Subject: Bench station for small powder doses

Hello,

We prepare trial batches of dry powder medicines. Our technicians still weigh every vial by hand, and it is slow. We need a powder microdosing station for the laboratory bench, and would take 20 a year for our sites.

It should put 15 to 55 mg of powder, at about 0.5 g/cm³, into each vial, within 5 %. One load is twenty vials, at 4 s a vial or less. The vials are 12 mm tubes, 55 mm long, with a 10 mm mouth, a 15 x 1 mm rim and a 12 mm long plug below. Some of ours stand up to 30 mm higher. The station must notice a missing vial or a missing dose, and hold 100 ml of powder.

We also want a hand press on it for stoppers: 100 N over 20 mm. Our pressing tools have a 43 mm neck.

The powders are fine and charge easily. What they touch must be 316 stainless steel or an inert plastic or rubber, and all metal earthed. The unit that measures the powder must come off for washing without tools. There will be no guard, so nothing that is driven may nip a finger with more than 75 N.

Our control box supplies 24 V, motor drivers, signals and the stop circuit through M12 leads, and air at 6 bar, blow air at 0.3 bar and vacuum through 4 mm hoses.

The bench space is 750 mm wide, 600 mm deep and 750 mm high, including sockets but not plugs. Two people must be able to carry it: 35 kg at most.

We are aiming at a manufacturing cost of 12,000 euros each. I understand that you mill, turn and fold sheet yourselves, and buy in castings, mouldings, printed parts, grinding, springs and laser work.

Regards,
Head of formulation

The designer's answer:

**What 15 to 55 mg means**

At 0.5 g/cm³ the dose is 30 to 110 mm³. A 4 mm bore has 12.6 mm², so the powder stands 2.4 to 8.8 mm deep. Five per cent of the smallest dose is 0.12 mm of depth, which a screw can set.

The other load cases are a hand leaning on the vial carrier, for which I take 100 N, the weight of the dosing head, and lifting the station.

**Choosing how to measure and move**

| Choice | Taken | Alternative, and why it loses |
|---|---|---|
| Measuring | Vacuum fills a bore, a piston empties it | Weighing in the vial: 5 % of 15 mg is 0.75 mg, and a balance must settle within the 4 s beside moving parts |
| Bore | 4 mm | 6 mm: the smallest dose is 1.1 mm deep, so 5 % is only 0.05 mm. 3 mm: the largest is 15.6 mm deep |
| Vials | One turning disc | A tray needs two driven axes |
| Chamber travel | Air cylinder with three fixed places | A second motor and screw costs more, and only three places are needed |
| Piston | Servo motor and lead screw | An air cylinder cannot set any depth; a linear motor is dearer and lets go without power |

**One vial after another**

The disc is 300 mm across, with twenty pockets on a 264 mm circle. The head reaches in from behind, and its thumb screws stay about 25 mm from the disc's knob.

The disc weighs about 2.3 kg, so its inertia is ½ x 2.3 x 0.15² = 0.026 kg m². Reaching 90°/s in 0.1 s takes 0.026 x 15.7 = 0.4 N m. The stepper with its 25:1 gearhead gives 0.13 x 25 x 0.8 = 2.6 N m at peak, and is rated at 2. One pocket is 250 full steps, each 0.17 mm at the vial. The disc always turns one way, but as it brakes it can run through the gears' 20 arcmin of play, 0.8 mm at the vial.

A hand on the rim tilts the spindle with 100 x 0.15 = 15 N m. The two 6002 bearings stand 17 mm apart between centres, so each takes about 880 N, against a static rating of about 2.8 kN. The 15 mm spindle sees 15,000 / 331 = 45 MPa; 304 yields at about 205 MPa.

**Fill, compact, eject**

The chamber slides 20 mm over an acetal plate. At 0 it stands over the supply hole, at 10 over a blank, where the powder can be compacted, and at 20 over the discharge hole. Its 48 mm sole keeps the supply hole covered throughout. A spring presses the chamber down with 11 N.

The cylinder's bore is 12 mm. At 6 bar it pushes with 113 x 0.6 = 68 N and pulls with 51 N. The slide weighs about 18 N, so at a friction of 0.25 it needs about 5 N.

The piston drive gives 2π x 0.037 x 0.45 / 0.002 = 52 N, and 100 mm/s at 3000 rpm. At 45 % efficiency the screw holds without power; from about 50 % it would not, so this must be tested, and a screw that runs back needs a brake. Every depth is approached from below, which keeps the nut's play out of the dose.

The piston is a hollow tube with a 3 mm sintered filter. Only the scraper's 3.98 mm land touches the 4.00 mm bore. It ends 0.3 mm beyond the sole, so it wipes the whole bore. The passage then widens from 4 to 5.5 to 6 mm, and no ledge catches powder. A light beam crosses the discharge tube and sees the dose fall; a second sensor looks for the vial.

**Holding the head over the vials**

The head hangs on a slotted column and moves 40 mm by hand. A knob clamps it. While the knob is eased, a spring of 2.2 mm wire holds it by friction on two faces. It is pressed in by 4.2 mm at 57 N/mm, which gives 240 N. The head weighs about 40 N, so this needs a friction of 40 / 480 = 0.08, which must be tested. With 120 N it would need 0.17, a thin margin, and a head that slips falls up to 40 mm onto a hand. The stronger spring makes the head stiffer to move: at a friction of 0.3, raising it takes 40 + 0.3 x 480 = 184 N, so lifting it with both hands must be tried.

The support plate is 9 mm thick. At its window two 12 mm strips remain. With 35 N at the chamber axis, 144 mm away, the stress is 35 x 144 / 324 = 16 MPa. The sag is under 0.15 mm, against a 2 mm gap to the disc.

**Making twenty a year**

Moulds and patterns would not pay back at 20 sets, so nearly everything is cut from stock. That asks for round parts, flat plates and holes that a drill can reach.

| Pieces | Material | Process |
|---|---|---|
| Chamber halves, block, yoke, support plate, rails | 316 | Milled; the chamber's bore and sole ground as a pair |
| Hopper, powder port, discharge tube, thumb screws | 316 | Turned |
| Piston tube | 316 | Turned, ground |
| Disc, sliding plate, runners, handles | Acetal | Milled |
| Scraper, piston guide | Acetal | Turned |
| Spindle, spacers, drive posts | 304 | Turned |
| Deck, press cover | 304 | Laser, folded |
| Retainer, cheeks, clamp bar | 304 | Laser |
| Frame | 6061 | Laser, then milled seats |
| Carriage, drive housing | 6061 | Milled |
| Pedestal, hub, motor flange | 6061 | Turned |
| Column, posts | 6063 slot profile | Sawn, tapped |

Bought: motors, gearhead, cylinder, lead screw, bearings, seals, valves, sensors, filters, fittings, connectors and vials. The press is a lever drill stand, because its 43 mm collar already fits the tools.

**Hoses that follow the head**

Four M12 sockets and three hose fittings sit at the back. Inside, a valve block and a small board serve the head. Lines to the head have a loop for its 40 mm of height. Earth leads run to hopper, head and slide, and small springs bond the powder port and the floating chamber.

**Assembly and washing**

Frame, valves and board come first, then the deck, pedestal and column. The head is built on the bench, hung on the column and set to height. Hopper, press and hoses follow.

For washing, the user pulls the hoses and plugs, swings the powder elbow aside, and undoes two thumb screws and two thumb nuts. The block then slides out forwards with its drive. The hopper's funnel unscrews by hand.

**Check against the brief**

- Dose range: met, 25 to 126 mm³ at 2 to 10 mm depth, which is 13 to 63 mg.
- Dose within 5 %: to be tested with each powder.
- Twenty vials: met. 4 s each: to be tested; the movements take about 2 s.
- Higher vials: met, 40 mm for the 30 asked.
- Missing vial or dose: to be tested. The beam's windows are open to dust and need wiping.
- 100 ml: met; the upper funnel alone holds 129 ml.
- Press: met for the stroke, 25 mm, and for the 43 mm neck. 100 N: to be tested; it needs under 40 N at the middle of the grip, plus friction and the return spring.
- Materials touching powder: met. Both powder elbows are 316, as the usual brass would touch the powder. Dust left in the suction slits can reach the piston tube, so this is 316 too. Hardened 420 would wear less, so the tube's wear must be tested.
- Earthing: to be tested by measuring resistance. Frame, column, carousel and press have no earth lead, and anodising, paint and grease can insulate them, so bare contact faces or more leads, and a sliding contact for the turning carousel, must be added first.
- Washing without tools: met for taking the block off. Its motor comes with it and must stay dry; taking the motor or the chamber off the block needs tools. So washing the chamber is missed: its suction fittings and the piston's clip must come undone by hand. A grip on the fittings, a seal that closes when finger-tight, and a clip that fingers can draw out between the drive posts have to be worked out, and the sealing be tested.
- 75 N: for a steady push, met by the slide (68 N at 6 bar, but 75 N at 6.6 bar, so the manual allows the control box 6.3 bar at most, which gives 71 N) and the disc (20 N at its vials). Not shown for the piston drive, even with a limit in the motor driver: it would reach 100 N at peak, so the manual sets the driver to 1.3 times rated current at most, which gives 1.3 x 52 = 68 N, but 76 N if the screw's efficiency is 50 %. The driver's limit must therefore be set from a measured force. The blow of the moving parts, 0.03 J for the disc, comes on top: it must be measured too, and the speeds cut if it passes 75 N.
- Control box connections: met, by four M12 sockets and three fittings for 4 mm hose; the box's stop circuit cuts the motors' and valves' power and the air.
- Space: met, 680 x 534 x 647 mm of 750 x 600 x 750.
- Mass: met by estimate, 28 kg of 35. The handles lie under the frame and press up against it, so their screws carry little of the lift. The centre of mass is above the handles, so with one on each side the carriers would have to keep the station from tipping. Each side therefore has two handles, 260 mm apart between centres, so that four hands hold it before and behind that centre.
- 12,000 euros: not costed; shop hours and bought parts must be priced before release. The bought press and cylinder, slot profile, laser-cut sheet, acetal and the absence of tooling serve it.

Two more points stay open. The discharge bore has 2.0 mm of room each way over the vial's mouth, and I estimate the worst sum of plays at 1.9 mm, so the first station must be measured; if the room is too small, the gearhead needs less play. The acetal scraper and sliding plate are cheap, but their wear must be watched.

The fittings and the clip for washing the chamber by hand are not yet in the model below, and must be there before release.

design.py (build123d, millimetres) builds the pieces and their assembly, and ends with product, the parts list, where each made piece names the folder of its shop programs. Its other words: bodies: what moves as one, the first standing still; joins: how the copies of a body hold; joints: a tree, each at 0 in the pose drawn; after: joints that move first; holds_by: the pair that keeps a setting, or hand, or load; stops: copies that meet at the end of a range; loops: pins that close a linkage; couples: gears, screws, belts and cables; springs: their two ends; cables: drawn only; order: each copy with the way it comes from, and how far; show: about six seconds of the product at work; yearly: how many are made in a year; spec: the ratings, loads, sizes and flows of such a product; drives: what moves each axis; tools: tool points with their payload; unit: two parts of one bought reducer or screw. Part 1 of 4:

FILE: design.py
"""Powder microdosing station: vial carousel, sliding vacuum dosing head, hopper and lever press on a plinth."""

import math
from typing import NamedTuple

from build123d import *


UP, DOWN, RIGHT, LEFT, BACK, FRONT = (0, 0, 1), (0, 0, -1), (1, 0, 0), (-1, 0, 0), (0, 1, 0), (0, -1, 0)
STANDING = (Align.CENTER, Align.CENTER, Align.MIN)
PITCH = {2: 0.4, 2.5: 0.45, 3: 0.5, 4: 0.7, 5: 0.8, 6: 1, 8: 1.25, 10: 1, 12: 1, 15: 1, 36: 1.5}  # fine from M10
CLEAR = {2: 2.4, 2.5: 2.9, 3: 3.4, 4: 4.5, 5: 5.5, 6: 6.6, 8: 9}
RELIEF = {3: 0.9, 4: 1.3, 5: 1.3, 6: 1.5, 8: 2, 36: 2.5}  # width of a thread's relief groove
DRILL_POINT = 140
BREAK = 0.3  # lead-in chamfer of turned edges


class Holes(NamedTuple):
    """Like holes: their mouths, the way into the metal, and how they are made (drill, flat, ream or tap)."""
    at: list
    way: tuple
    d: float
    depth: float
    kind: str = "drill"
    through: bool = False
    sink: tuple = ()  # counterbore: diameter, depth
    fine: float = 0  # a fine thread's pitch
    seat: bool = False  # a tapped hole that ends in a flat floor

    @property
    def pitch(self):
        return self.fine or PITCH.get(self.d, 0)

    @property
    def core(self):
        return round((self.d - self.pitch) * 20 + 0.01) / 20 if self.kind == "tap" else self.d

    @property
    def drilled(self):
        return self.depth + (0 if self.through else {"tap": 2 * self.pitch, "ream": 0.6}.get(self.kind, 0))


class Thread(NamedTuple):
    """A thread from its free end to its shoulder, on the z axis unless it is given another."""
    d: float
    start: float
    end: float
    male: bool = True
    relieved: bool = True
    fine: float = 0
    axis: Axis = Axis.Z

    @property
    def pitch(self):
        return self.fine or PITCH[self.d]

    @property
    def relief_d(self):
        return round(self.d - 1.4 * self.pitch, 1) if self.male else self.d + 0.5


def drill(*groups):
    for holes in groups:
        point = holes.core / 2 / math.tan(math.radians(DRILL_POINT / 2))
        with Locations(*[Plane(mouth, z_dir=holes.way).location for mouth in holes.at]):
            Cylinder(holes.d / 2, holes.depth, align=STANDING, mode=Mode.SUBTRACT)
            if holes.sink:
                Cylinder(holes.sink[0] / 2, holes.sink[1], align=STANDING, mode=Mode.SUBTRACT)
            if not holes.through and holes.kind != "flat":
                if holes.drilled > holes.depth:
                    Cylinder(holes.core / 2, holes.drilled, align=STANDING, mode=Mode.SUBTRACT)
                if not holes.seat:
                    with Locations((0, 0, holes.drilled)):
                        Cone(holes.core / 2, 0, point, align=STANDING, mode=Mode.SUBTRACT)


def relieve(*threads):
    for thread in threads:
        width = RELIEF[thread.d]
        low = thread.end if thread.start > thread.end else thread.end - width
        inner, outer = (thread.relief_d, thread.d + 1) if thread.male else (0, thread.relief_d)
        revolve(section(steps(low, (outer, width)), steps(low, (inner, width)), 0), Axis.Z, mode=Mode.SUBTRACT)


def steps(z, *lengths):
    """(diameter, z) corners of a stepped round, from (diameter, length) pairs that start at z."""
    corners = []
    for d, length in lengths:
        corners += [(d, z), (d, z := z + length)]
    return corners


def rim(outside, inside=(), edge=BREAK):
    """The closed half section as (radius, z), with its square outer corners chamfered."""
    ring = [(d / 2, z) for d, z in (*outside, *reversed(inside or [(0, outside[0][1]), (0, outside[-1][1])]))]
    corners = []
    for a, b, c in zip(ring[-1:] + ring, ring, ring[1:] + ring[:1]):
        into, onward = Vector(b) - Vector(a), Vector(c) - Vector(b)
        if edge and b[0] and into.normalized().cross(onward.normalized()).Z > 0.95 and min(into.length, onward.length) > 2.2 * edge:
            corners += [tuple(Vector(b) - into.normalized() * edge)[:2], tuple(Vector(b) + onward.normalized() * edge)[:2]]
        else:
            corners.append(b)
    return corners


def section(outside, inside=(), edge=BREAK):
    with BuildSketch(Plane.XZ) as half:
        Polygon(*rim(outside, inside, edge), align=None)
    return half.sketch


def outline(plane, corners, radius=0):
    with BuildSketch(plane) as shape:
        Polygon(*corners, align=None)
        if radius:
            fillet(shape.vertices(), radius)
    return shape.sketch


def slab(xs, ys, zs, mode=Mode.ADD):
    with Locations((sum(xs) / 2, sum(ys) / 2, sum(zs) / 2)):
        Box(abs(xs[1] - xs[0]), abs(ys[1] - ys[0]), abs(zs[1] - zs[0]), mode=mode)


def peg(start, way, d, length, mode=Mode.ADD):
    with Locations(Plane(start, z_dir=way).location):
        Cylinder(d / 2, length, align=STANDING, mode=mode)


def flats(across, zs):
    for side in (-1, 1):
        slab((side * across / 2, side * across), (-across, across), zs, Mode.SUBTRACT)


def both(size):
    return (-size, size)


def grid(xs, ys, zs):
    return [(x, y, z) for x in xs for y in ys for z in zs]


def circle_of(radius, count, z, start=0):
    return [(radius * math.cos(a), radius * math.sin(a), z) for a in (math.radians(start + 360 * k / count) for k in range(count))]


def aim(at, way, across=None):
    return Plane(at, x_dir=across, z_dir=way).location


def seats(holes, lift=0):
    """Places for the screws of these holes: heads on the mouth, or on the counterbore's floor."""
    way = Vector(holes.way)
    return [aim(Vector(mouth) + way * ((holes.sink[1] if holes.sink else 0) - lift), -way) for mouth in holes.at]


LOCATOR, TIGHT, SLIP = (3, 8), -0.02, 0.02  # ISO 2338 dowel pins, pressed into one piece and slipped into the other
PIN_ROOM = 0.2


def pin_holes(at, way, fit, length=LOCATOR[1] / 2):
    """Reamed holes for so much of a dowel pin."""
    return Holes(at, way, LOCATOR[0] + fit, length + PIN_ROOM, "ream")


def pins_in(holes):
    return seats(holes, PIN_ROOM - holes.depth)


ELBOW_STUD, PORT_SEAL, PORT_SQUEEZE = 4, (2.5, 4, 3.2), 0.4  # in the powder's way a sleeve of the way's bore fills each tapped hole from the stud's tip to the floor


def powder_tap(at, way, stud):
    """The M5 hole for a stud of this length."""
    return Holes([at], way, 5, stud + PORT_SEAL[2] - PORT_SQUEEZE - 2 * PITCH[5], "tap", seat=True)


def port_seal_in(holes):
    return seats(holes, -holes.drilled - PORT_SQUEEZE / 2)[0]


# ---------------------------------------------------------------- layout
DECK_Z = 60
DISC_D, DISC_T, DISC_Z = 300, 24, 178
POCKETS, POCKET_R = 20, 132
SLIDE_STROKE, PLUNGER_STROKE, HEIGHT_STROKE = 20, 20, 40
DOSE_DEPTH, OVERRUN = 10, 0.3  # the piston's face above the sole, and how far it stands proud of it at its lower stop
PLUNGER_LIFT = DOSE_DEPTH + OVERRUN
HEAD_Y, HEAD_Z = POCKET_R - SLIDE_STROKE, 205  # the head's origin: chamber axis while filling, underside of the support plate
PROFILE = 30
COLUMN_AT, COLUMN_H = (0, 290), 585
HOPPER_POST_AT, HOPPER_POST_H = (133, 200), 330
FILTER_POST_AT, FILTER_POST_H = (-121, 290), 246
HOPPER_AT = (76, HOPPER_POST_AT[1], 355)
PRESS_AT, PRESS_TURN = (-135, 185, DECK_Z), -28
RACK_AT = (237, 183, DECK_Z)
SPARE_VIAL_AT = (293, 249, DECK_Z)
HEAD, HOPPER, PRESS = Pos(0, HEAD_Y, HEAD_Z), Pos(HOPPER_AT), Pos(PRESS_AT) * Rot(0, 0, PRESS_TURN)


def spot(frame, x, y, z):
    return tuple((frame * Pos(x, y, z)).position)


# ---------------------------------------------------------------- plinth
DECK_W, DECK_L, DECK_Y, DECK_T, DECK_SKIRT, DECK_BEND = 680, 520, 100, 1.5, 52, 2
FRAME_W, FRAME_L, FRAME_T, FRAME_CORNER = 660, 490, 8, 12
FRAME_TOP = DECK_Z - DECK_T
FRAME_Z = FRAME_TOP - FRAME_T
FRAME_WINDOWS = [(-295, -80, -115, -15), (-295, -80, 35, 120), (-295, -180, 175, 305), (80, 295, -115, 60), (80, 295, 95, 160), (175, 295, 190, 305)]
COVER_W, COVER_L, COVER_T, FOOT_H = 674, 514, 1.5, 8
COVER_VENTS = [(x, 0) for x in range(-48, 49, 12)]
VENT_L, VENT_W = 70, 4
LEG_AT = [(x, DECK_Y + y) for x in both(310) for y in both(225)]
LEG_H = FRAME_Z - FOOT_H - COVER_T
LEG_D = 24
LEG = steps(0, (LEG_D, LEG_H), (6, FRAME_T - 0.2))
LEG_STUD = Thread(6, LEG[-1][1], LEG_H)
LEG_HOLES = Holes([(0, 0, 0)], UP, 6, 12, "tap")
TOMMY_HOLE = Holes([(LEG_D / 2, 0, 26)], LEFT, 5, LEG_D, through=True)  # a bar through it tightens the leg
PILOT_D, PILOT_L, PEDESTAL_SCREW_R = 90, 6, 54  # the pedestal's spigot lies in a bore of the frame
CLOCK_PIN, CLOCK_AT, SLOT_TRAVEL = (5, 35), (0, -53), 2  # a dowel in a radial slot clocks the pedestal
COLUMN_PIN, COLUMN_PINS_AT = 11.5, (-1, 1)  # two dowels in opposite corners of the column's foot: one in a hole, one in a slot that points at it
GROMMET_AT, GROMMET_HOLE, GROMMET_WAY = [(-124, 322), (0, 322), (136, 232)], 26, 30
LANES, LANE_D = [*circle_of(9.4, 9, 0), *circle_of(3.2, 3, 0)], 4.6  # a membrane in each lane grips its lead or shuts it
PRESS_SCREW_Y = (-40, -200)
POSTS_AT, POST_WINDOWS = [COLUMN_AT, HOPPER_POST_AT, FILTER_POST_AT], (PROFILE + 1.2, PROFILE + 0.4, PROFILE + 0.4)  # the deck clears the column and clocks the two posts
PEDESTAL_SCREWS_AT = [p[:2] for p in circle_of(PEDESTAL_SCREW_R, 4, 0, 45)]
PRESS_SCREWS_AT = [spot(PRESS, 0, y, 0)[:2] for y in PRESS_SCREW_Y]
BOLT_HOLES = [(CLEAR[5], PEDESTAL_SCREWS_AT), (CLEAR[6], PRESS_SCREWS_AT)]
DECK_STUD, DECK_STUD_WAY = (5, 16), 6  # flush clinch studs hold the deck's edges down on the frame
DECK_STUDS_AT = [*[(x, DECK_Y - 230) for x in (-240, 0, 240)], *[(x, DECK_Y + 230) for x in (-240, 70, 240)], *[(x, DECK_Y + y) for x in both(312) for y in both(45)]]  # at the sides they stand between the handles
DECK_HOLES = [*BOLT_HOLES, (PILOT_D + 1, [(0, 0)]), (CLOCK_PIN[0] + 1, [CLOCK_AT]), (GROMMET_HOLE, GROMMET_AT), (DECK_STUD[0], DECK_STUDS_AT)]
HANDLE_L, HANDLE_H, HANDLE_T, HANDLE_GAP = 130, 34, 40, 0.3  # two recessed handles under each side of the frame, flush in the deck's skirt
HANDLES_Y = [DECK_Y + y for y in both(130)]  # before and behind the centre of mass
HANDLE_POCKET, HANDLE_DEPTH, HANDLE_RIM, HANDLE_EDGE = (104, 24, 7), 36, 3, 1  # length, height, corner
HANDLE_LIP, HANDLE_WINDOW = ([HANDLE_POCKET[0] + 2 * more, HANDLE_POCKET[1] + 2 * more, HANDLE_POCKET[2] + more] for more in (HANDLE_RIM, HANDLE_RIM + HANDLE_GAP))
HANDLE_Z = FRAME_Z - HANDLE_H / 2
HANDLE_SCREWS = Holes(grid([-25], both(58.5), [-HANDLE_H / 2]), UP, CLEAR[5], HANDLE_H, through=True)
HANDLES = [Pos(0, y, HANDLE_Z) * Rot(0, 0, turn) * Pos(DECK_W / 2, 0, 0) for turn in (180, 0) for y in HANDLES_Y]
REAR_Y, SOCKET_Z, SOCKET_HOLE = DECK_Y + DECK_L / 2, 30, 12.2
SOCKET_X, BULKHEAD_X, EARTH_X = (-75, 135, 165, -160), (35, 65, 95), -45  # signals, plunger, carousel, supply; vacuum, air, blow
REAR_HOLES = [(SOCKET_HOLE, (*SOCKET_X, *BULKHEAD_X)), (CLEAR[4], (EARTH_X,))]
BOARD_W, BOARD_L, BOARD_T, BOARD_CORNER, BOARD_AT, BOARD_GAP = 100, 70, 1.6, 2, (-120, 220), 6
BOARD_HOLES = Holes(grid(both(45), both(30), [0]), UP, 3.2, BOARD_T, through=True)
BOARD = Pos(*BOARD_AT, FRAME_Z - BOARD_GAP) * Rot(0, 180, 0)
BOARD_PLUGS = {"outputs": (-22, 28), "inputs": (2, 28), "supply": (28, 27), "valves": (-30, -27), "vibrator": (-10, -27), "index": (5, -27), "vacuum": (23, -27),
               "home": (-44, 17), "filling": (-44, 6), "compacting": (-44, -5), "emptying": (-44, -16), "vial": (44, 8), "dose": (44, -8)}
VALVES_AT, VALVE_SCREW_X, VALVE_PITCH, VALVE_COUNT = (0, 160), both(58), 12, 7
FRAME_TAPS = [Holes([(*p, FRAME_T) for p in LEG_AT], DOWN, LEG_STUD.d, FRAME_T, "tap", True),
              Holes([(BOARD_AT[0] + x, BOARD_AT[1] + y, FRAME_T) for x, y, _ in BOARD_HOLES.at], DOWN, 3, FRAME_T, "tap", True),
              Holes([(VALVES_AT[0] + x, VALVES_AT[1], FRAME_T) for x in VALVE_SCREW_X], DOWN, 4, FRAME_T, "tap", True),
              Holes([(*spot(handle, *p)[:2], FRAME_T) for handle in HANDLES for p in HANDLE_SCREWS.at], DOWN, 5, FRAME_T, "tap", True)]
FRAME_PINS_AT = [(COLUMN_AT[0] + side * COLUMN_PIN, COLUMN_AT[1] + side * COLUMN_PIN) for side in COLUMN_PINS_AT]
FRAME_HOLES = [*[Holes([(*p, FRAME_T) for p in places], DOWN, d, FRAME_T, through=True) for d, places in (*BOLT_HOLES, (DECK_STUD_WAY, DECK_STUDS_AT))],
               pin_holes([(*FRAME_PINS_AT[0], FRAME_T)], DOWN, SLIP, 5)]
FRAME_SLOTS = [(FRAME_PINS_AT[1], LOCATOR[0] + SLIP, 45, 5), (CLOCK_AT, CLOCK_PIN[0] + SLIP, 90, 7)]  # place, width, direction, depth


def channel(plane, width, height, t, radius):
    """Section of a sheet with both edges folded down; its top lies at 0."""
    with BuildSketch(plane) as folded:
        for inset, mode in ((0, Mode.ADD), (t, Mode.SUBTRACT)):
            with Locations((0, -height)):
                RectangleRounded(width - 2 * inset, 2 * (height - inset), radius + t - inset, mode=mode)
        with Locations((0, -2 * height)):
            Rectangle(2 * width, 2 * height, mode=Mode.SUBTRACT)
    return folded.sketch


def make_deck():
    corner = DECK_BEND + DECK_T
    with BuildPart() as deck:
        extrude(channel(Plane.XZ.offset(-DECK_Y), DECK_W, DECK_SKIRT, DECK_T, DECK_BEND), DECK_L / 2 - corner, both=True)
        extrude(channel(Plane.YZ.shift_origin((0, DECK_Y, 0)), DECK_L, DECK_SKIRT, DECK_T, DECK_BEND), DECK_W / 2 - corner, both=True)
        for d, places in DECK_HOLES:
            drill(Holes([(*p, 0) for p in places], DOWN, d, DECK_T, through=True))
        for (x, y), window in zip(POSTS_AT, POST_WINDOWS):
            slab([x + v for v in both(window / 2)], [y + v for v in both(window / 2)], (-DECK_T, 0), Mode.SUBTRACT)
        with BuildSketch(Plane.YZ):
            with Locations(*[(y, HANDLE_Z - DECK_Z) for y in HANDLES_Y]):
                RectangleRounded(*HANDLE_WINDOW)
        extrude(amount=DECK_W / 2, both=True, mode=Mode.SUBTRACT)
        for d, xs in REAR_HOLES:
            drill(Holes(grid(xs, [REAR_Y], [SOCKET_Z - DECK_Z]), FRONT, d, DECK_T, through=True))
    return deck.part


def make_frame():
    with BuildPart() as frame:
        with BuildSketch():
            with Locations((0, DECK_Y)):
                RectangleRounded(FRAME_W, FRAME_L, FRAME_CORNER)
            for x0, x1, y0, y1 in FRAME_WINDOWS:
                with Locations(((x0 + x1) / 2, (y0 + y1) / 2)):
                    RectangleRounded(x1 - x0, y1 - y0, FRAME_CORNER, mode=Mode.SUBTRACT)
            for d, places in ((PILOT_D, [(0, 0)]), (CLEAR[8], POSTS_AT), (GROMMET_WAY, GROMMET_AT)):
                with Locations(*places):
                    Circle(d / 2, mode=Mode.SUBTRACT)
        extrude(amount=FRAME_T)
        for at, width, turn, depth in FRAME_SLOTS:
            with BuildSketch(Plane.XY.offset(FRAME_T)):
                with Locations(at):
                    SlotCenterToCenter(SLOT_TRAVEL, width, rotation=turn)
            extrude(amount=-depth, mode=Mode.SUBTRACT)
        drill(*FRAME_HOLES, *FRAME_TAPS)
    return frame.part


def make_handle():
    """Its face lies at x = 0."""
    step = DECK_T + HANDLE_GAP
    with BuildPart() as handle:
        slab((-HANDLE_T, -step), both(HANDLE_L / 2), both(HANDLE_H / 2))
        with BuildSketch(Plane.YZ):
            RectangleRounded(*HANDLE_LIP)
        extrude(amount=-step)
        with BuildSketch(Plane.YZ):
            RectangleRounded(*HANDLE_POCKET)
        extrude(amount=-HANDLE_DEPTH, mode=Mode.SUBTRACT)
        chamfer(handle.faces().sort_by(Axis.X)[-1].inner_wires()[0].edges(), HANDLE_EDGE)
        drill(HANDLE_SCREWS)
    return handle.part


def make_bottom_cover():
    with BuildPart() as cover:
        with BuildSketch():
            with Locations((0, DECK_Y)):
                RectangleRounded(COVER_W, COVER_L, 4)
            with Locations(*LEG_AT):
                Circle(CLEAR[6] / 2, mode=Mode.SUBTRACT)
            with Locations(*COVER_VENTS):
                SlotOverall(VENT_L, VENT_W, rotation=90, mode=Mode.SUBTRACT)
        extrude(amount=COVER_T)
    return cover.part


def make_leg():
    with BuildPart() as leg:
        revolve(section(LEG), Axis.Z)
        relieve(LEG_STUD)
        drill(LEG_HOLES, TOMMY_HOLE)
    return leg.part


def make_interface_board():
    with BuildPart() as board:
        with BuildSketch():
            RectangleRounded(BOARD_W, BOARD_L, BOARD_CORNER)
        extrude(amount=BOARD_T)
        drill(BOARD_HOLES)
    return board.part


# ---------------------------------------------------------------- carousel
PEDESTAL_D, PEDESTAL_BORE, FOOT_T, PEDESTAL_TOP = 120, 96, 16, 88
MOTOR_Z, MOTOR_SCREW_R, MOTOR_PILOT, MOTOR_SHAFT = 11, 14, 22, (8, 20)  # face of a 36 mm planetary gearhead on a NEMA 17 motor
BEARING = (15, 32, 9)  # 6002
SPACER_H, CEILING = 8, 56
BEARINGS_Z = (CEILING, CEILING + BEARING[2] + SPACER_H)
SHOULDER_Z = BEARINGS_Z[1] + BEARING[2]
SEAL = (20, 28, 4)
SEAM_D, SEAM_H, SEAM_CORD = 116, 1.6, 2
WHEEL_D, WHEEL_T, WHEEL_Z = 64, 1, CEILING - SPACER_H - 1
WHEEL_SLOTS, WHEEL_HOME = (29.5, 3, 1.5), (25, 3, 1.5)  # radius, length, width
KEYWAY_W, KEYWAY_FLOOR, KEYWAY_END, TONGUE_PLAY = 4, 6, WHEEL_Z + 2, 0.03  # two tongues clock the wheel to the spindle's flats, and so to the pockets
TONGUE_R, TONGUE_RELIEF = KEYWAY_FLOOR + 0.2, (7, 5, 2)  # the reliefs' middle, length and width
WHEEL_FIXING = Holes(circle_of(17, 4, WHEEL_T, 45), DOWN, CLEAR[5], WHEEL_T, through=True)  # they hold the wheel on the mill
LOCK_NUT_H, FORK_X, FORK_EARS, LEAD_HOLE_X = 5, -38, both(11), -35
FORK_PEG = pin_holes([(-WHEEL_SLOTS[0], 0, CEILING)], UP, SLIP, 3)  # the fork's peg stands over its beam
PEDESTAL_FOOT = steps(-PILOT_L, (PILOT_D - 0.04, PILOT_L), (PEDESTAL_D, FOOT_T), (PEDESTAL_BORE - 0.06, 3))
PEDESTAL_FOOT_BORE = steps(-PILOT_L, (82, PILOT_L + MOTOR_Z), (MOTOR_PILOT + 0.05, PEDESTAL_FOOT[-1][1] - MOTOR_Z))
FOOT_TOP = PEDESTAL_FOOT[-1][1]
MOTOR_SCREWS = Holes(circle_of(MOTOR_SCREW_R, 4, FOOT_TOP, 45), DOWN, CLEAR[3], FOOT_TOP - MOTOR_Z, through=True)
PEDESTAL_FOOT_HOLES = [MOTOR_SCREWS, Holes([(*p, FOOT_T) for p in (*PEDESTAL_SCREWS_AT, CLOCK_AT)], DOWN, CLEAR[5], FOOT_T, through=True),
                       Holes([(LEAD_HOLE_X, 0, FOOT_TOP)], DOWN, 8, FOOT_TOP - MOTOR_Z, through=True)]
PEDESTAL = steps(FOOT_T, (SEAM_D, SEAM_H), (PEDESTAL_D, PEDESTAL_TOP - FOOT_T - SEAM_H))
PEDESTAL_INSIDE = steps(FOOT_T, (PEDESTAL_BORE, CEILING - FOOT_T), (BEARING[1], SHOULDER_Z - CEILING), (SEAL[1], 4.5), (22, PEDESTAL_TOP - SHOULDER_Z - 4.5))
RETAINER_D, RETAINER_BORE, RETAINER_T = 52, 28, 2
RETAINER_TAPS = Holes(circle_of(21, 3, CEILING), UP, 3, 8, "tap")
COUPLING_SCREW_Z, STUB_FLAT = (25.5, 37.5), 3.5
KEY_HOLE = Holes([(PEDESTAL_D / 2, 0, COUPLING_SCREW_Z[1])], LEFT, 8, 13, through=True)  # a key reaches the coupling through it
CLOCK_PIN_HOLE = Holes([(*CLOCK_AT, FOOT_T)], UP, CLOCK_PIN[0] + TIGHT, CLOCK_PIN[1] - FOOT_T - PILOT_L + PIN_ROOM, "ream")
PEDESTAL_HOLES = [Holes([(*p, FOOT_T) for p in PEDESTAL_SCREWS_AT], UP, 5, 12, "tap"), RETAINER_TAPS, Holes(grid([FORK_X], FORK_EARS, [CEILING]), UP, 3, 8, "tap"), KEY_HOLE,
                  CLOCK_PIN_HOLE, FORK_PEG]
INNER_SPACER, INNER_SPACER_BORE = steps(0, (19.5, SPACER_H)), steps(0, (BEARING[0] + 0.1, SPACER_H))
OUTER_SPACER, OUTER_SPACER_BORE = steps(0, (BEARING[1] - 0.1, SPACER_H)), steps(0, (RETAINER_BORE, SPACER_H))
DISC_UNDER = DISC_Z - DISC_T - DECK_Z
HUB_FLANGE, HUB_SPIGOT, HUB_BORE = (70, 5), (30, 14), 16
HUB_Z = DISC_UNDER - HUB_FLANGE[1]
STUB_Z, STUB_D, NUT_Z = MOTOR_Z + MOTOR_SHAFT[1] + 1, MOTOR_SHAFT[0], WHEEL_Z - LOCK_NUT_H
STUB_FLAT_END = NUT_Z - 1
SPINDLE = steps(STUB_Z, (STUB_D, NUT_Z - STUB_Z), (BEARING[0], SHOULDER_Z - NUT_Z), (SEAL[0], HUB_Z - SHOULDER_Z), (HUB_BORE - 0.03, 18), (8, 25))
SPINDLE_THREADS = [Thread(BEARING[0], NUT_Z, NUT_Z + 7, relieved=False), Thread(8, SPINDLE[-1][1], SPINDLE[-2][1])]
SET_SCREW_Z, SPINDLE_FLAT, SPINDLE_FLAT_L = DISC_UNDER + HUB_SPIGOT[1] / 2, 7, 10
HUB = steps(HUB_Z, HUB_FLANGE, (HUB_SPIGOT[0] - 0.1, HUB_SPIGOT[1]))
HUB_INSIDE = steps(HUB_Z, (HUB_BORE, HUB_FLANGE[1] + HUB_SPIGOT[1]))
DRIVE_PIN_R, DRIVE_PIN = 27, (5, 12)
HUB_HOLES = [Holes([(0, -DRIVE_PIN_R, DISC_UNDER)], DOWN, DRIVE_PIN[0] - 0.03, HUB_FLANGE[1], "ream", True),
             Holes([(HUB_SPIGOT[0] / 2, 0, SET_SCREW_Z)], LEFT, 5, 7.6, "tap", True)]
VIAL_D, VIAL_BORE, VIAL_L, VIAL_RIM, PLUG_L, POCKET_SINK = 12, 10, 55, (15, 1), 12, (15.5, 2)
DISC_EDGE = 0.4
DISC_POCKETS = Holes(circle_of(POCKET_R, POCKETS, DISC_T, 90), DOWN, VIAL_D + 0.3, DISC_T, through=True, sink=POCKET_SINK)
DISC_HOLES = [DISC_POCKETS, Holes([(0, 0, DISC_T)], DOWN, CLEAR[8], DISC_T, through=True), Holes([(0, -DRIVE_PIN_R, 0)], UP, DRIVE_PIN[0] + 0.1, 9)]
DISC_SEAT = HUB_SPIGOT[1] + 0.5


def make_pedestal_foot():
    with BuildPart() as foot:
        revolve(section(PEDESTAL_FOOT, PEDESTAL_FOOT_BORE), Axis.Z)
        drill(*PEDESTAL_FOOT_HOLES)
    return foot.part


def make_pedestal():
    with BuildPart() as pedestal:
        revolve(section(PEDESTAL, PEDESTAL_INSIDE), Axis.Z)
        drill(*PEDESTAL_HOLES)
    return pedestal.part


def make_bearing_retainer():
    with BuildPart() as retainer:
        with BuildSketch():
            Circle(RETAINER_D / 2)
            Circle(RETAINER_BORE / 2, mode=Mode.SUBTRACT)
            with Locations(*[p[:2] for p in RETAINER_TAPS.at]):
                Circle(CLEAR[3] / 2, mode=Mode.SUBTRACT)
        extrude(amount=RETAINER_T)
    return retainer.part


def make_inner_spacer():
    with BuildPart() as spacer:
        revolve(section(INNER_SPACER, INNER_SPACER_BORE), Axis.Z)
    return spacer.part


def make_outer_spacer():
    with BuildPart() as spacer:
        revolve(section(OUTER_SPACER, OUTER_SPACER_BORE), Axis.Z)
    return spacer.part


def make_spindle():
    with BuildPart() as spindle:
        revolve(section(SPINDLE), Axis.Z)
        relieve(SPINDLE_THREADS[1])
        slab((SPINDLE_FLAT, HUB_BORE), both(HUB_BORE), (SET_SCREW_Z - SPINDLE_FLAT_L / 2, SET_SCREW_Z + SPINDLE_FLAT_L / 2), Mode.SUBTRACT)
        slab((STUB_FLAT, STUB_D), both(STUB_D), (STUB_Z, STUB_FLAT_END), Mode.SUBTRACT)
        for side in (-1, 1):
            with BuildSketch(Plane.YZ.offset(side * KEYWAY_FLOOR)):
                SlotCenterPoint((0, NUT_Z), (0, KEYWAY_END), KEYWAY_W)
            extrude(amount=side * KEYWAY_W, mode=Mode.SUBTRACT)
    return spindle.part


def make_index_wheel():
    with BuildPart() as wheel:
        with BuildSketch():
            Circle(WHEEL_D / 2)
            Circle(BEARING[0] / 2 + 0.1, mode=Mode.SUBTRACT)
            with PolarLocations(TONGUE_R, 2):
                Rectangle(KEYWAY_W, KEYWAY_W, align=(Align.MIN, Align.CENTER))
            with GridLocations(2 * TONGUE_RELIEF[0], KEYWAY_W - TONGUE_PLAY + TONGUE_RELIEF[2], 2, 2):
                SlotOverall(*TONGUE_RELIEF[1:], mode=Mode.SUBTRACT)
            for (radius, length, width), count in ((WHEEL_SLOTS, POCKETS), (WHEEL_HOME, 1)):
                with PolarLocations(radius, count, 180):
                    SlotOverall(length, width, mode=Mode.SUBTRACT)
        extrude(amount=WHEEL_T)
        drill(WHEEL_FIXING)
    return wheel.part


def make_hub():
    with BuildPart() as hub:
        revolve(section(HUB, HUB_INSIDE), Axis.Z)
        drill(*HUB_HOLES)
    return hub.part


def make_disc():
    with BuildPart() as disc:
        Cylinder(DISC_D / 2, DISC_T, align=STANDING)
        chamfer(disc.edges().filter_by(GeomType.CIRCLE), DISC_EDGE)
        Cylinder(HUB_SPIGOT[0] / 2, DISC_SEAT, align=STANDING, mode=Mode.SUBTRACT)
        drill(*DISC_HOLES)
    return disc.part


RACK_W, RACK_L, RACK_H, RACK_CORNER, RACK_EDGE = 66, 176, 30, 3, 2
RACK_HOLES = Holes(grid([15 * k - 22.5 for k in range(4)], [16 * k - 72 for k in range(10)], [RACK_H]), DOWN, VIAL_D + 0.5, 22, "flat")


def make_rack():
    with BuildPart() as rack:
        with BuildSketch():
            RectangleRounded(RACK_W, RACK_L, RACK_CORNER)
        extrude(amount=RACK_H)
        fillet(rack.edges().group_by(Axis.Z)[-1], RACK_EDGE)
        drill(RACK_HOLES)
    return rack.part


# ---------------------------------------------------------------- column and posts: 30 x 30 profile, slot 8
SLOT_W, SLOT_LIP, SLOT_INSIDE, SLOT_FLOOR, CORE_D, SLOT_NUT_L, SLOT_NUT_SINK = 8.2, 2.2, 16.5, 6, 6.8, 16, 0.7
SLOT_HALF = [(SLOT_W / 2, PROFILE / 2), (SLOT_W / 2, PROFILE / 2 - SLOT_LIP), (SLOT_INSIDE / 2, PROFILE / 2 - SLOT_LIP), (SLOT_INSIDE / 2, 10.2), (4, SLOT_FLOOR)]
PROFILE_SIDE = [(PROFILE / 2, PROFILE / 2 - 1), (PROFILE / 2 - 1, PROFILE / 2), *SLOT_HALF, *[(-x, y) for x, y in reversed(SLOT_HALF)]]
PROFILE_OUTLINE = [(x * c - y * s, x * s + y * c) for c, s in ((1, 0), (0, 1), (-1, 0), (0, -1)) for x, y in PROFILE_SIDE]
POST_TAP = Holes([(0, 0, 0)], UP, 8, 24, "tap", True)
COLUMN_PINS = pin_holes([(side * COLUMN_PIN, side * COLUMN_PIN, 0) for side in COLUMN_PINS_AT], UP, TIGHT)
HOPPER_PORT_Z = 14
HOPPER_BOLT_HOLE = Holes([(SLOT_FLOOR, 0, HOPPER_AT[2] + HOPPER_PORT_Z - FRAME_TOP)], LEFT, CLEAR[6], 2 * SLOT_FLOOR, through=True)


def slot_profile(length, *holes):
    with BuildPart() as post:
        with BuildSketch():
            Polygon(*PROFILE_OUTLINE, align=None)
            Circle(CORE_D / 2, mode=Mode.SUBTRACT)
        extrude(amount=length)
        drill(POST_TAP, *holes)
    return post.part


def make_column():
    return slot_profile(COLUMN_H, COLUMN_PINS)


def make_hopper_post():
    return slot_profile(HOPPER_POST_H, HOPPER_BOLT_HOLE)


def make_filter_post():
    return slot_profile(FILTER_POST_H)


CLAMP_BAR_X, CLAMP_BAR_H, CLAMP_BAR_T, CLAMP_OFFSET, CLAMP_Z = (-14, 43), 22, 4, 30, 288
FILTER_Z, VIAL_SENSOR_Z = 286, 132
LEFT_FILTER_Z, RIGHT_FILTER_Z, HOME_SOCKET_Z, HOPPER_SOCKET_Z = 212, 385, 215, 290
STOP_D = 12
STOP_COLLAR, STOP_COLLAR_BORE = steps(0, (STOP_D, CLAMP_BAR_T)), Holes([(0, 0, 0)], UP, CLEAR[6], CLAMP_BAR_T, through=True)


def make_stop_collar():
    with BuildPart() as collar:
        revolve(section(STOP_COLLAR), Axis.Z)
        drill(STOP_COLLAR_BORE)
    return collar.part


def make_clamp_bar():
    with BuildPart() as bar:
        with BuildSketch():
            with Locations((sum(CLAMP_BAR_X) / 2, 0)):
                RectangleRounded(CLAMP_BAR_X[1] - CLAMP_BAR_X[0], CLAMP_BAR_H, 3)
            with Locations((0, 0), (CLAMP_OFFSET, 0)):
                Circle(CLEAR[6] / 2, mode=Mode.SUBTRACT)
        extrude(amount=CLAMP_BAR_T)
    return bar.part


# ---------------------------------------------------------------- head: what stands still, from the head's origin
HALF_W = 25
CARRIAGE_Y, HOUSED, HOUSED_PLAY, SILL_H = 151, 2, 0.1, 5  # the plate's end lies on a sill in a groove of the carriage, and two screws draw it home
PLATE_Y, PLATE_T, PLATE_SCREW_X = (-40, CARRIAGE_Y + HOUSED), 9, both(20)
CARRIAGE_H, CARRIAGE_WEB, CARRIAGE_T, CARRIAGE_CHAMFER, KNOB_Z = 261, 12, 20, 1, 237
GIB_Z, GIB_SLEEVE, GIB_WASHER = 195, (6.4, 8, 26), (6.4, 18, 1.6)  # a second, sprung slot nut holds the head while the knob is eased
GIB_Y = CARRIAGE_Y + CARRIAGE_WEB + SLOT_NUT_SINK - GIB_SLEEVE[2]
GIB_SPRING = {"wire": 2.2, "outer": 12.8, "active_coils": 3, "free_length": 17.5, "fitted_length": round(CARRIAGE_Y - GIB_Y, 1)}  # 240 N on two faces, against 40 N of head
KEY_H, KEY_GAP = 2, SLOT_NUT_L / 2 + 0.05
CARRIAGE_KEYS = [(20, GIB_Z - KEY_GAP), (GIB_Z + KEY_GAP, KNOB_Z - KEY_GAP), (KNOB_Z + KEY_GAP, CARRIAGE_H - 6)]  # they run in the slot and carry the slot nuts between them
BAR_T, THUMB_X, BAR_NOTCH, BAR_SILL, BAR_RELIEF, BAR_CHAMFER = 6, 12, 14, 10.5, (4, 2), 0.5
RAIL_Y, RAIL_X, RAIL_LIP_X, RAIL_H, RAIL_LIP_Z, RAIL_MOUTH = (PLATE_Y[0], 69), 19, 16, 14, 8, 1
RAIL_TOP = PLATE_T + RAIL_H
RAIL_SCREW_X, RAIL_SCREW_Y, RAIL_PIN_Y, RAIL_PORT_Y, SIDE_HOLE_Y, RAIL_HOLE_Z = 22, (-14, 10, 38, 65), (-29, 50), (-23, 18), 2, 5
RAIL_SEAM_Y, RAIL_SEAM, RAIL_DIMPLE = 28, 0.3, (25, 10, 2)  # the dimple's y, z and diameter; each rail is one piece with a scored seam
LUG_T, LUG_L, LUG_H, LUG_FOOT, LUG_CHAMFER, LUG_RELIEF = 6, 10, 30, (12, 11), 1.5, 0.5  # above the rail the lugs stand clear of the block
LUG_Y = RAIL_Y[0] + 6
SHOE_W, SHOE_Y, SHOE_Z, SHOE_CORNER, SHOE_PLAY = 16, (-22, 46), (6.5, 21), 3.5, 0.1  # the sliding plate lies solid in its pocket: it is the anvil
SHOE_RAMP, SHOE_STUD_Y, SHOE_STUD = (5, 1), 36, (20, 7.5)  # the ramp lifts the returning chamber; the stud's length, and its hold in the plate
MOUTH_Z, PORT_Z = SHOE_Z[1], 15
WINDOW = (26, 40, 124, 5)  # width, length, middle, corner
CYLINDER_Z, CYLINDER_HOLES, BRACKET_Y, BRACKET_TOP = 41, 15.5, (70, 78), 57  # compact cylinder of bore 12
STOP_AT = (19.5, CYLINDER_Z)  # the rear stop is level with the rod, so the slide stays flat on it
BRACKET_T = BRACKET_Y[1] - BRACKET_Y[0]
CHEEK_T, CHEEK_FRONT, CHEEK_TOP, WEB_Y = 3, 76, 56, CARRIAGE_Y + CARRIAGE_WEB / 2
CHEEK = [(CHEEK_FRONT, 0), (CARRIAGE_Y + CARRIAGE_WEB, 0), (CARRIAGE_Y + CARRIAGE_WEB, CHEEK_TOP), (CARRIAGE_Y - 2, CHEEK_TOP), (CHEEK_FRONT, PLATE_T)]
CHEEK_LOW, CHEEK_HIGH = [(y, PLATE_T / 2) for y in (84, 138)], [(WEB_Y, z) for z in (17, 49)]  # clearance holes: the cheeks brace, and locate nothing
PLATE_SCREWS = Holes(grid(PLATE_SCREW_X, [CARRIAGE_Y + CARRIAGE_T], [PLATE_T / 2]), FRONT, CLEAR[4], CARRIAGE_T - HOUSED, through=True)
OUTRIGGER_X, OUTRIGGER_Y, OUTRIGGER_W, OUTRIGGER_T = (2, 78), 54, 16, 3
OUTRIGGER_SCREW_X, DOSE_SENSOR_X, NEEDLE_VALVE_X = (9, 18), 43, 69
DISCHARGE_D, DISCHARGE_FLANGE, DISCHARGE_GAP = 8, (11, 3), 2
DISCHARGE_FLATS, FLANGE_SEAT = 9, (9.1, 12, 2.2)  # the flange's flats lie in the seat, and turn the tube's windows to the beam
BEAM_Z, BEAM_D, BEAM_WINDOW = -4, 2, 2.5  # a through beam crosses the tube; a plug of 4 in the bore of 6 hides all of it, wherever it falls
DOSE_FORK_GAP, DOSE_FORK_ARM, DOSE_FORK_H, DOSE_FORK_Y = 8.5, 4, 8, (4, 14, 24)  # back, throat, tips; the arms cover the windows
DOSE_FORK_SCREWS = Holes(grid(both(4.5), [sum(DOSE_FORK_Y[:2]) / 2], [-DOSE_FORK_H]), UP, CLEAR[3], DOSE_FORK_H, through=True)
CONTACT_SPRING = {"wire": 0.4, "outer": 4, "active_coils": 6, "free_length": 10.5, "fitted_length": 8.5}  # 1.6 N; one earths the powder port, one the chamber
CONTACT_D = CONTACT_SPRING["outer"] + 0.2
PORT_D = 8
PORT_CONTACT = (0, -31, PORT_Z - PORT_D / 2 - CONTACT_SPRING["fitted_length"])
FLANGE_SINK = DISCHARGE_FLANGE[1] / 2  # the flange lies half in each plate and is clamped between them, which closes the powder's way
RAIL_SCREWS = Holes(grid(both(RAIL_SCREW_X), RAIL_SCREW_Y, [0]), UP, CLEAR[2.5], PLATE_T, through=True)
RAIL_PINS = pin_holes(grid(both(RAIL_SCREW_X), RAIL_PIN_Y, [PLATE_T]), DOWN, TIGHT)
BRACKET_SCREWS = Holes(grid(both(17), [sum(BRACKET_Y) / 2], [0]), UP, CLEAR[4], PLATE_T, through=True, sink=(7.5, 4.5))
SUPPORT_PLATE_HOLES = [
    RAIL_SCREWS, RAIL_PINS, BRACKET_SCREWS, Holes(grid(OUTRIGGER_SCREW_X, [OUTRIGGER_Y], [0]), UP, 4, PLATE_T, "tap", True),
    Holes([(0, SLIDE_STROKE, SHOE_Z[0] - FLANGE_SINK)], DOWN, DISCHARGE_D, SHOE_Z[0] - FLANGE_SINK, "ream", True),
    Holes([(x, y, 0) for x, y, _ in DOSE_FORK_SCREWS.at], UP, 3, SHOE_Z[0], "tap", True), Holes([(*PORT_CONTACT[:2], PLATE_T)], DOWN, CONTACT_D, PLATE_T - PORT_CONTACT[2], "flat"),
    Holes([(0, SHOE_STUD_Y, SHOE_Z[0])], DOWN, CLEAR[4], SHOE_Z[0], through=True),
    Holes(grid(both(THUMB_X), PLATE_Y[:1], [PLATE_T / 2]), BACK, 4, 9, "tap"), Holes(grid(PLATE_SCREW_X, PLATE_Y[1:], [PLATE_T / 2]), FRONT, 4, 8.5, "tap"),
    *[Holes([(side * HALF_W, y, z) for y, z in CHEEK_LOW], (-side, 0, 0), 4, 8.5, "tap") for side in (-1, 1)],
    *[Holes(grid([side * HALF_W], (LUG_Y, SIDE_HOLE_Y), [PLATE_T / 2]), (-side, 0, 0), 3, 6, "tap") for side in (-1, 1)]]
END_BAR_HOLES = Holes(grid(both(THUMB_X), [0], [PLATE_T / 2]), BACK, CLEAR[4], BAR_T, through=True)
BAR_PIN, BAR_PIN_SINK = (2.5, 16), 0.3  # a pin stands out of each horn into the notch
BAR_PINS = [Holes([(side * HALF_W, BAR_T / 2, PORT_Z)], (-side, 0, 0), BAR_PIN[0] + TIGHT, HALF_W - BAR_NOTCH, "ream", True) for side in (-1, 1)]
LUG_SCREWS = [Holes([(LUG_T, 0, PLATE_T + RAIL_HOLE_Z)], LEFT, CLEAR[3], LUG_T, through=True),
              Holes([(LUG_FOOT[0], 0, PLATE_T / 2)], LEFT, CLEAR[3], LUG_FOOT[0], through=True, sink=(6.2, LUG_FOOT[0] - LUG_T))]
LUG_HOLES = [*LUG_SCREWS, Holes([(LUG_T, 0, LUG_H - 4)], LEFT, 3, LUG_T, "tap", True)]
PORT_L, PORT_THREAD, POWDER_BORE = 26, Thread(5, -11.5, 0), PORT_SEAL[0]
SLIDING_PLATE_HOLES = [powder_tap((0, SHOE_Y[0], PORT_Z), BACK, -PORT_THREAD.start), Holes([(0, SHOE_Y[0], PORT_Z)], BACK, POWDER_BORE, 1 - SHOE_Y[0]),
                       Holes([(0, 0, MOUTH_Z)], DOWN, 2, MOUTH_Z - PORT_Z), Holes([(0, SHOE_STUD_Y, SHOE_Z[0])], UP, 4, SHOE_STUD[1] + 1.5, "tap"),
                       Holes([(0, SLIDE_STROKE, SHOE_Z[0])], UP, 5.5, MOUTH_Z - SHOE_Z[0], through=True, sink=(DISCHARGE_FLANGE[0] + 0.1, FLANGE_SINK))]
DISCHARGE_Z = DISC_Z + DISCHARGE_GAP - HEAD_Z
DISCHARGE_L = SHOE_Z[0] + FLANGE_SINK - DISCHARGE_Z
DISCHARGE_TUBE = steps(0, (DISCHARGE_D - 0.06, DISCHARGE_L - DISCHARGE_FLANGE[1]), DISCHARGE_FLANGE)
DISCHARGE_BORE = Holes([(0, 0, 0)], UP, 6, DISCHARGE_L, through=True)
DISCHARGE_WINDOWS = Holes([(DISCHARGE_D / 2, 0, BEAM_Z - DISCHARGE_Z)], LEFT, BEAM_WINDOW, DISCHARGE_D, through=True)
POWDER_PORT = steps(PORT_THREAD.start, (5, -PORT_THREAD.start), (PORT_D, PORT_L))
POWDER_PORT_HOLES = [powder_tap((0, 0, PORT_L), DOWN, ELBOW_STUD), *[Holes([(0, 0, z)], way, POWDER_BORE, 19) for z, way in ((PORT_L, DOWN), (PORT_THREAD.start, UP))]]
THUMB_NECK, THUMB_RING, THUMB_HEAD, THUMB_FLATS, THUMB_EDGE, KNURL_TEETH, KNURL_GROOVE = (8, 7.5), (10, 1.5), (16, 9), 14.5, 1.2, 56, 0.35
THUMB_TOP, THUMB_SHANK = THUMB_NECK[1] + THUMB_HEAD[1], THUMB_NECK[1] - THUMB_RING[1]
THUMB_NUT = [*steps(0, (THUMB_NECK[0], THUMB_SHANK), THUMB_RING), (THUMB_HEAD[0], THUMB_NECK[1]), (THUMB_HEAD[0], THUMB_TOP - THUMB_EDGE), (THUMB_HEAD[0] - 2 * THUMB_EDGE, THUMB_TOP)]
THUMB_NUT_HOLE = Holes([(0, 0, 0)], UP, 4, 9.2, "tap")
THUMB_THREAD = Thread(4, -13, 0)
THUMB_SCREW = [*steps(THUMB_THREAD.start, (4, -THUMB_THREAD.start)), *THUMB_NUT]
CYLINDER_SCREWS = Holes(grid(both(CYLINDER_HOLES / 2), BRACKET_Y[:1], [CYLINDER_Z + z for z in both(CYLINDER_HOLES / 2)]), BACK, CLEAR[4], BRACKET_T, through=True, sink=(7.5, 4.2))
CYLINDER_BRACKET_HOLES = [CYLINDER_SCREWS, Holes([(0, BRACKET_Y[0], CYLINDER_Z)], BACK, 10, BRACKET_T, through=True),
                          Holes([(STOP_AT[0], BRACKET_Y[0], STOP_AT[1])], BACK, 4, BRACKET_T, "tap", True), Holes([(x, y, PLATE_T) for x, y, _ in BRACKET_SCREWS.at], UP, 4, 9, "tap")]
SPARE_TAP = Holes([(0, CARRIAGE_Y, CARRIAGE_H - 5.5)], BACK, 4, 7.5, "tap")  # shut by a set screw
CARRIAGE_HOLES = [*[Holes([(0, CARRIAGE_Y, z)], BACK, d, CARRIAGE_WEB, through=True) for z, d in ((KNOB_Z, CLEAR[6]), (GIB_Z, GIB_SLEEVE[1] + 0.2))], SPARE_TAP, PLATE_SCREWS,
                  *[Holes([(side * HALF_W, y, z) for y, z in CHEEK_HIGH], (-side, 0, 0), 4, 8.5, "tap") for side in (-1, 1)]]


def coil(spring):
    return sleeve(spring["outer"] - 2 * spring["wire"], spring["outer"], spring["fitted_length"])


def make_friction_spring():
    return coil(GIB_SPRING)


def make_contact_spring():
    return coil(CONTACT_SPRING)


def make_carriage():
    with BuildPart() as carriage:
        slab(both(HALF_W), (CARRIAGE_Y, CARRIAGE_Y + CARRIAGE_T), (-SILL_H, CARRIAGE_H))
        chamfer(carriage.edges().filter_by(Axis.Z).group_by(Axis.Y)[0], CARRIAGE_CHAMFER)
        slab(both(PROFILE / 2 + 0.1), (CARRIAGE_Y + CARRIAGE_WEB, CARRIAGE_Y + CARRIAGE_T), (-SILL_H, CARRIAGE_H), Mode.SUBTRACT)
        slab(both(HALF_W), (CARRIAGE_Y, PLATE_Y[1]), (0, PLATE_T + HOUSED_PLAY), Mode.SUBTRACT)
        for zs in CARRIAGE_KEYS:
            slab(both(SLOT_W / 2 - 0.1), (CARRIAGE_Y, CARRIAGE_Y + CARRIAGE_WEB + KEY_H), zs)
        drill(*CARRIAGE_HOLES)
    return carriage.part


def make_cheek():
    with BuildPart() as cheek:
        extrude(outline(Plane.XY, CHEEK, 2), CHEEK_T)
        drill(Holes([(*p, 0) for p in CHEEK_LOW + CHEEK_HIGH], UP, CLEAR[4], CHEEK_T, through=True))
    return cheek.part


def make_support_plate():
    with BuildPart() as plate:
        slab(both(HALF_W), PLATE_Y, (0, PLATE_T))
        with BuildSketch():
            with Locations((0, WINDOW[2])):
                RectangleRounded(WINDOW[0], WINDOW[1], WINDOW[3])
        extrude(amount=PLATE_T, mode=Mode.SUBTRACT)
        with BuildSketch(Plane.XY.offset(SHOE_Z[0])):
            with Locations((0, sum(SHOE_Y) / 2)):
                RectangleRounded(SHOE_W + SHOE_PLAY, SHOE_Y[1] - SHOE_Y[0] + SHOE_PLAY, SHOE_CORNER)
        extrude(amount=PLATE_T, mode=Mode.SUBTRACT)
        with BuildSketch(Plane.XY.offset(SHOE_Z[0])):
            with Locations((0, SLIDE_STROKE)):
                RectangleRounded(*FLANGE_SEAT)
        extrude(amount=-FLANGE_SINK, mode=Mode.SUBTRACT)
        drill(*SUPPORT_PLATE_HOLES)
    return plate.part


def score(at, way, reach):
    """A seam: a fine level vee, so far to both sides of a point."""
    with BuildSketch(Plane(at, UP, way)) as vee:
        RegularPolygon(RAIL_SEAM, 4)
    extrude(vee.sketch, reach, both=True, mode=Mode.SUBTRACT)


def rail_holes(side):
    inward, wall = (-side, 0, 0), HALF_W - RAIL_X
    return [Holes(grid([side * RAIL_SCREW_X], RAIL_SCREW_Y, [0]), UP, 2.5, 8, "tap"), pin_holes(grid([side * RAIL_SCREW_X], RAIL_PIN_Y, [0]), UP, SLIP),
            Holes(grid([side * HALF_W], RAIL_PORT_Y, [RAIL_HOLE_Z]), inward, 5, wall, "tap", True),  # purge air for the guide
            Holes(grid([side * HALF_W], (LUG_Y, SIDE_HOLE_Y), [RAIL_HOLE_Z]), inward, 3, wall, "tap", True),
            Holes([(side * HALF_W, *RAIL_DIMPLE[:2])], inward, RAIL_DIMPLE[2], 0.5, "flat")]

def rail(side):
    with BuildPart() as bar:
        for x, zs in ((RAIL_X, (0, RAIL_LIP_Z)), (RAIL_LIP_X, (RAIL_LIP_Z, RAIL_H))):  # wall and lip, each with a lead-in at the mouth
            plan = [(x + RAIL_MOUTH, RAIL_Y[0]), (HALF_W, RAIL_Y[0]), (HALF_W, RAIL_Y[1]), (x, RAIL_Y[1]), (x, RAIL_Y[0] + 2 * RAIL_MOUTH)]
            extrude(outline(Plane.XY.offset(zs[0]), [(side * across, y) for across, y in plan]), zs[1] - zs[0], UP)
        with BuildSketch():
            with Locations((side * HALF_W, RAIL_SEAM_Y)):
                RegularPolygon(RAIL_SEAM, 4)
        extrude(amount=RAIL_H, mode=Mode.SUBTRACT)
        drill(*rail_holes(side))
    return bar.part


def make_left_rail():
    return rail(-1)


def make_right_rail():
    return rail(1)


def make_end_bar():
    with BuildPart() as bar:
        slab(both(HALF_W), (0, BAR_T), (0, RAIL_TOP))
        chamfer(bar.edges().filter_by(Axis.Z).group_by(Axis.Y)[0], BAR_CHAMFER)
        with BuildSketch(Plane.XZ):
            with Locations((0, BAR_SILL)):
                Rectangle(2 * BAR_NOTCH, RAIL_TOP, align=(Align.CENTER, Align.MIN))
            with Locations(*[(x, RAIL_TOP) for x in both(BAR_NOTCH - BAR_RELIEF[0] / 2)]):
                RectangleRounded(BAR_RELIEF[0], 2 * (RAIL_TOP - BAR_SILL + BAR_RELIEF[1]), 1.6)
        extrude(amount=-BAR_T, mode=Mode.SUBTRACT)
        score((0, 0, PLATE_T), RIGHT, HALF_W)
        for x in both(HALF_W):
            score((x, 0, PLATE_T), BACK, BAR_T)
        drill(END_BAR_HOLES, *BAR_PINS)
    return bar.part


def make_lug():
    out, high = LUG_FOOT
    with BuildPart() as lug:
        extrude(outline(Plane.XZ, [(0, 0), (out, 0), (out, high), (LUG_T, high), (LUG_T, LUG_H - 1), (LUG_T - 1, LUG_H), (LUG_RELIEF, LUG_H), (LUG_RELIEF, RAIL_TOP), (0, RAIL_TOP)]),
                LUG_L / 2, both=True)
        chamfer(lug.edges().filter_by(Axis.Z).group_by(Axis.X)[-1], LUG_CHAMFER)
        drill(*LUG_HOLES)
    return lug.part


def make_sliding_plate():
    with BuildPart() as plate:
        with BuildSketch(Plane.XY.offset(SHOE_Z[0])):
            with Locations((0, sum(SHOE_Y) / 2)):
                RectangleRounded(SHOE_W, SHOE_Y[1] - SHOE_Y[0], SHOE_CORNER)
        extrude(amount=SHOE_Z[1] - SHOE_Z[0])
        ramp = outline(Plane.YZ, [(SHOE_Y[0], MOUTH_Z - SHOE_RAMP[1]), (SHOE_Y[0] + SHOE_RAMP[0], MOUTH_Z), (SHOE_Y[0], MOUTH_Z)])
        extrude(ramp, SHOE_W, both=True, mode=Mode.SUBTRACT)
        drill(*SLIDING_PLATE_HOLES)
    return plate.part


def make_discharge_tube():
    with BuildPart() as tube:
        revolve(section(DISCHARGE_TUBE), Axis.Z)
        flats(DISCHARGE_FLATS, (0, DISCHARGE_L))
        drill(DISCHARGE_BORE, DISCHARGE_WINDOWS)
    return tube.part


def make_powder_port():
    with BuildPart() as port:
        revolve(section(POWDER_PORT), Axis.Z)
        relieve(PORT_THREAD)
        drill(*POWDER_PORT_HOLES)
    return port.part


def thumb_grip():
    """A straight knurl and two flats."""
    with BuildSketch(Plane.XY.offset(THUMB_NECK[1])) as grooves:
        with PolarLocations(THUMB_HEAD[0] / 2, KNURL_TEETH):
            RegularPolygon(KNURL_GROOVE, 4)
    extrude(grooves.sketch, THUMB_HEAD[1], mode=Mode.SUBTRACT)
    flats(THUMB_FLATS, (THUMB_NECK[1], THUMB_TOP))


def make_thumb_screw():
    with BuildPart() as screw:
        revolve(section(THUMB_SCREW), Axis.Z)
        relieve(THUMB_THREAD)
        thumb_grip()
    return screw.part


def make_thumb_nut():
    with BuildPart() as nut:
        revolve(section(THUMB_NUT), Axis.Z)
        drill(THUMB_NUT_HOLE)
        thumb_grip()
    return nut.part


def make_cylinder_bracket():
    with BuildPart() as bracket:
        slab(both(HALF_W - 0.5), BRACKET_Y, (PLATE_T, BRACKET_TOP))
        fillet(bracket.edges().filter_by(Axis.Y).group_by(Axis.Z)[-1], 4)
        drill(*CYLINDER_BRACKET_HOLES)
    return bracket.part


def make_outrigger():
    with BuildPart() as bar:
        with BuildSketch():
            with Locations((sum(OUTRIGGER_X) / 2, 0)):
                RectangleRounded(OUTRIGGER_X[1] - OUTRIGGER_X[0], OUTRIGGER_W, 3)
            with Locations(*[(x, 0) for x in (*OUTRIGGER_SCREW_X, DOSE_SENSOR_X, NEEDLE_VALVE_X)]):
                Circle(CLEAR[4] / 2, mode=Mode.SUBTRACT)
        extrude(amount=OUTRIGGER_T)
    return bar.part


# ---------------------------------------------------------------- head: the slide
BLOCK_Z, STEP_Z, BLOCK_Y, STEP_Y, BLOCK_CHAMFER = (24, 66), 30, (PLATE_Y[0] - BAR_T, 36), -21, 3
BLOCK_NOTCH = (10, 22, 11, 2.2)  # width, front, depth, corner
YOKE_Y = (BLOCK_Y[1], BLOCK_Y[1] + 12)
YOKE_MID = sum(YOKE_Y) / 2
ROD_D, ROD_X, ROD_Z, ROD_GROOVE, ROD_ENDS = 4, 18.5, 62.5, (4.4, 5.7), (8, 7)
ROD_L, ROD_POINT = BLOCK_Y[1] - STEP_Y + sum(ROD_ENDS), (1.6, 2.5)  # the point finds the groove
TIE_ROD = [(ROD_POINT[0], 0), *steps(ROD_POINT[1], (ROD_D, ROD_L - ROD_POINT[1]))]
TIE_ROD_THREADS = [Thread(ROD_D, 0, ROD_ENDS[0] + 2, relieved=False), Thread(ROD_D, ROD_L, ROD_L - ROD_ENDS[1] - 2, relieved=False)]
BORE_D, CHAMBER_T, CHAMBER_L, CHAMBER_TOP, SEAL_Z, GUIDE_Z = 4, 8, 28, 51, 46.7, 48  # bore, seats and sole are ground with the halves pinned and screwed together
SOLE_L, SOLE_T, SOLE_ROOT, SOLE_LEAD = 48, 3, 2.6, 0.8  # the sole keeps the supply hole covered through the whole stroke
PISTON_D, PISTON_SEAL, SEAL_SEAT_D = 3.47, (3.3, 1), 5.1  # the steel tube stays a quarter of a millimetre clear of the steel bore
GUIDE_D, GUIDE_HEX, GUIDE_HEX_H, GUIDE_PILOT, GUIDE_MOUTH = 8, 16, 4, 8, 0.5  # the guide centres the chamber in the block; the cavity's walls key its hexagon
HEX_TOP = CHAMBER_TOP + GUIDE_HEX_H
CAVITY, CAVITY_LOBE = (2 * CHAMBER_T + 0.1, CHAMBER_L + 0.1, HEX_TOP + 0.6), (6.8, 2.3)  # width, length, ceiling; the corners' reliefs and their inset
SOLE_ROOM = (SOLE_L + 9, 4.2, BLOCK_Z[0] + 3.5)  # length, corner, ceiling
SPRING = {"wire": 0.9, "outer": 10.4, "active_coils": 2.5, "free_length": 9.5, "fitted_length": 5.5}  # presses the chamber on the plate with 11 N, less than the slide weighs, and bears none of the plunger's force
SPRING_SEAT_D, SPRING_TOP = 12.5, HEX_TOP + SPRING["fitted_length"]
SUCTION_Y, SUCTION_Z, FITTING_D, SEALING_RING = 9, 45, 8, (4.9, 7.8, 1)
CHAMBER_FLOAT = 0.4  # up and down; then the two fittings meet their holes, and keep the chamber in the block
CHAMBER_CONTACT = (4.5, -11, CHAMBER_TOP - 1)  # the floor of the contact spring's seat
DUCT_Y, DUCT_W, DUCT_DEPTH, DUCT_Z, SLIT_Z, SLIT = 4.1, 2.5, 2, (24, 35), (23, 31), 0.03  # the suction duct and its slit
CHAMBER_SCREWS = Holes(grid([-CHAMBER_T], both(10.5), (25, 31, 37)), RIGHT, CLEAR[2], CHAMBER_T, through=True, sink=(4.2, 2.5))
DOWEL, DOWEL_AT = (2.5, 10), grid([0], both(7.4), [28])
POST_D, POST_X, POST_Y, POST_L, POST_SINK = 6, 12.5, 16, 43, 2.5  # the posts' ends lie in seats that are cut with the bores of block and housing
RING_D, RING_SINK, RING_H = 15, 2.5, 3
RUNNER_X, RUNNER_SCREW_Y, RUNNER_PIN_Y, RUNNER_PLAY, RUNNER_LEAD = 8.5, (-31, 0, 31), both(25), 0.16, (3, 1)
RUNNER_NECK_X, RUNNER_FOOT_X, RUNNER_FOOT_Z = RAIL_LIP_X - 0.3, RAIL_X - RUNNER_PLAY / 2, PLATE_T + RAIL_LIP_Z - RUNNER_PLAY
RUNNER_SETBACK = 2  # the runners stay clear of the end bar, which only keeps a loose block in its rails
RUNNER_Y = (PLATE_Y[0] + RUNNER_SETBACK, BLOCK_Y[1] - RUNNER_SETBACK)
RUNNER_MID = sum(RUNNER_Y) / 2
REST_PLAY, REST_TUNNEL = 0.2, MOUTH_Z + 0.5  # the yoke stands on a shoe of its own while the block is out
POST_SEATS = Holes(grid(both(POST_X), both(POST_Y), BLOCK_Z[1:]), DOWN, POST_D, POST_SINK, "flat")
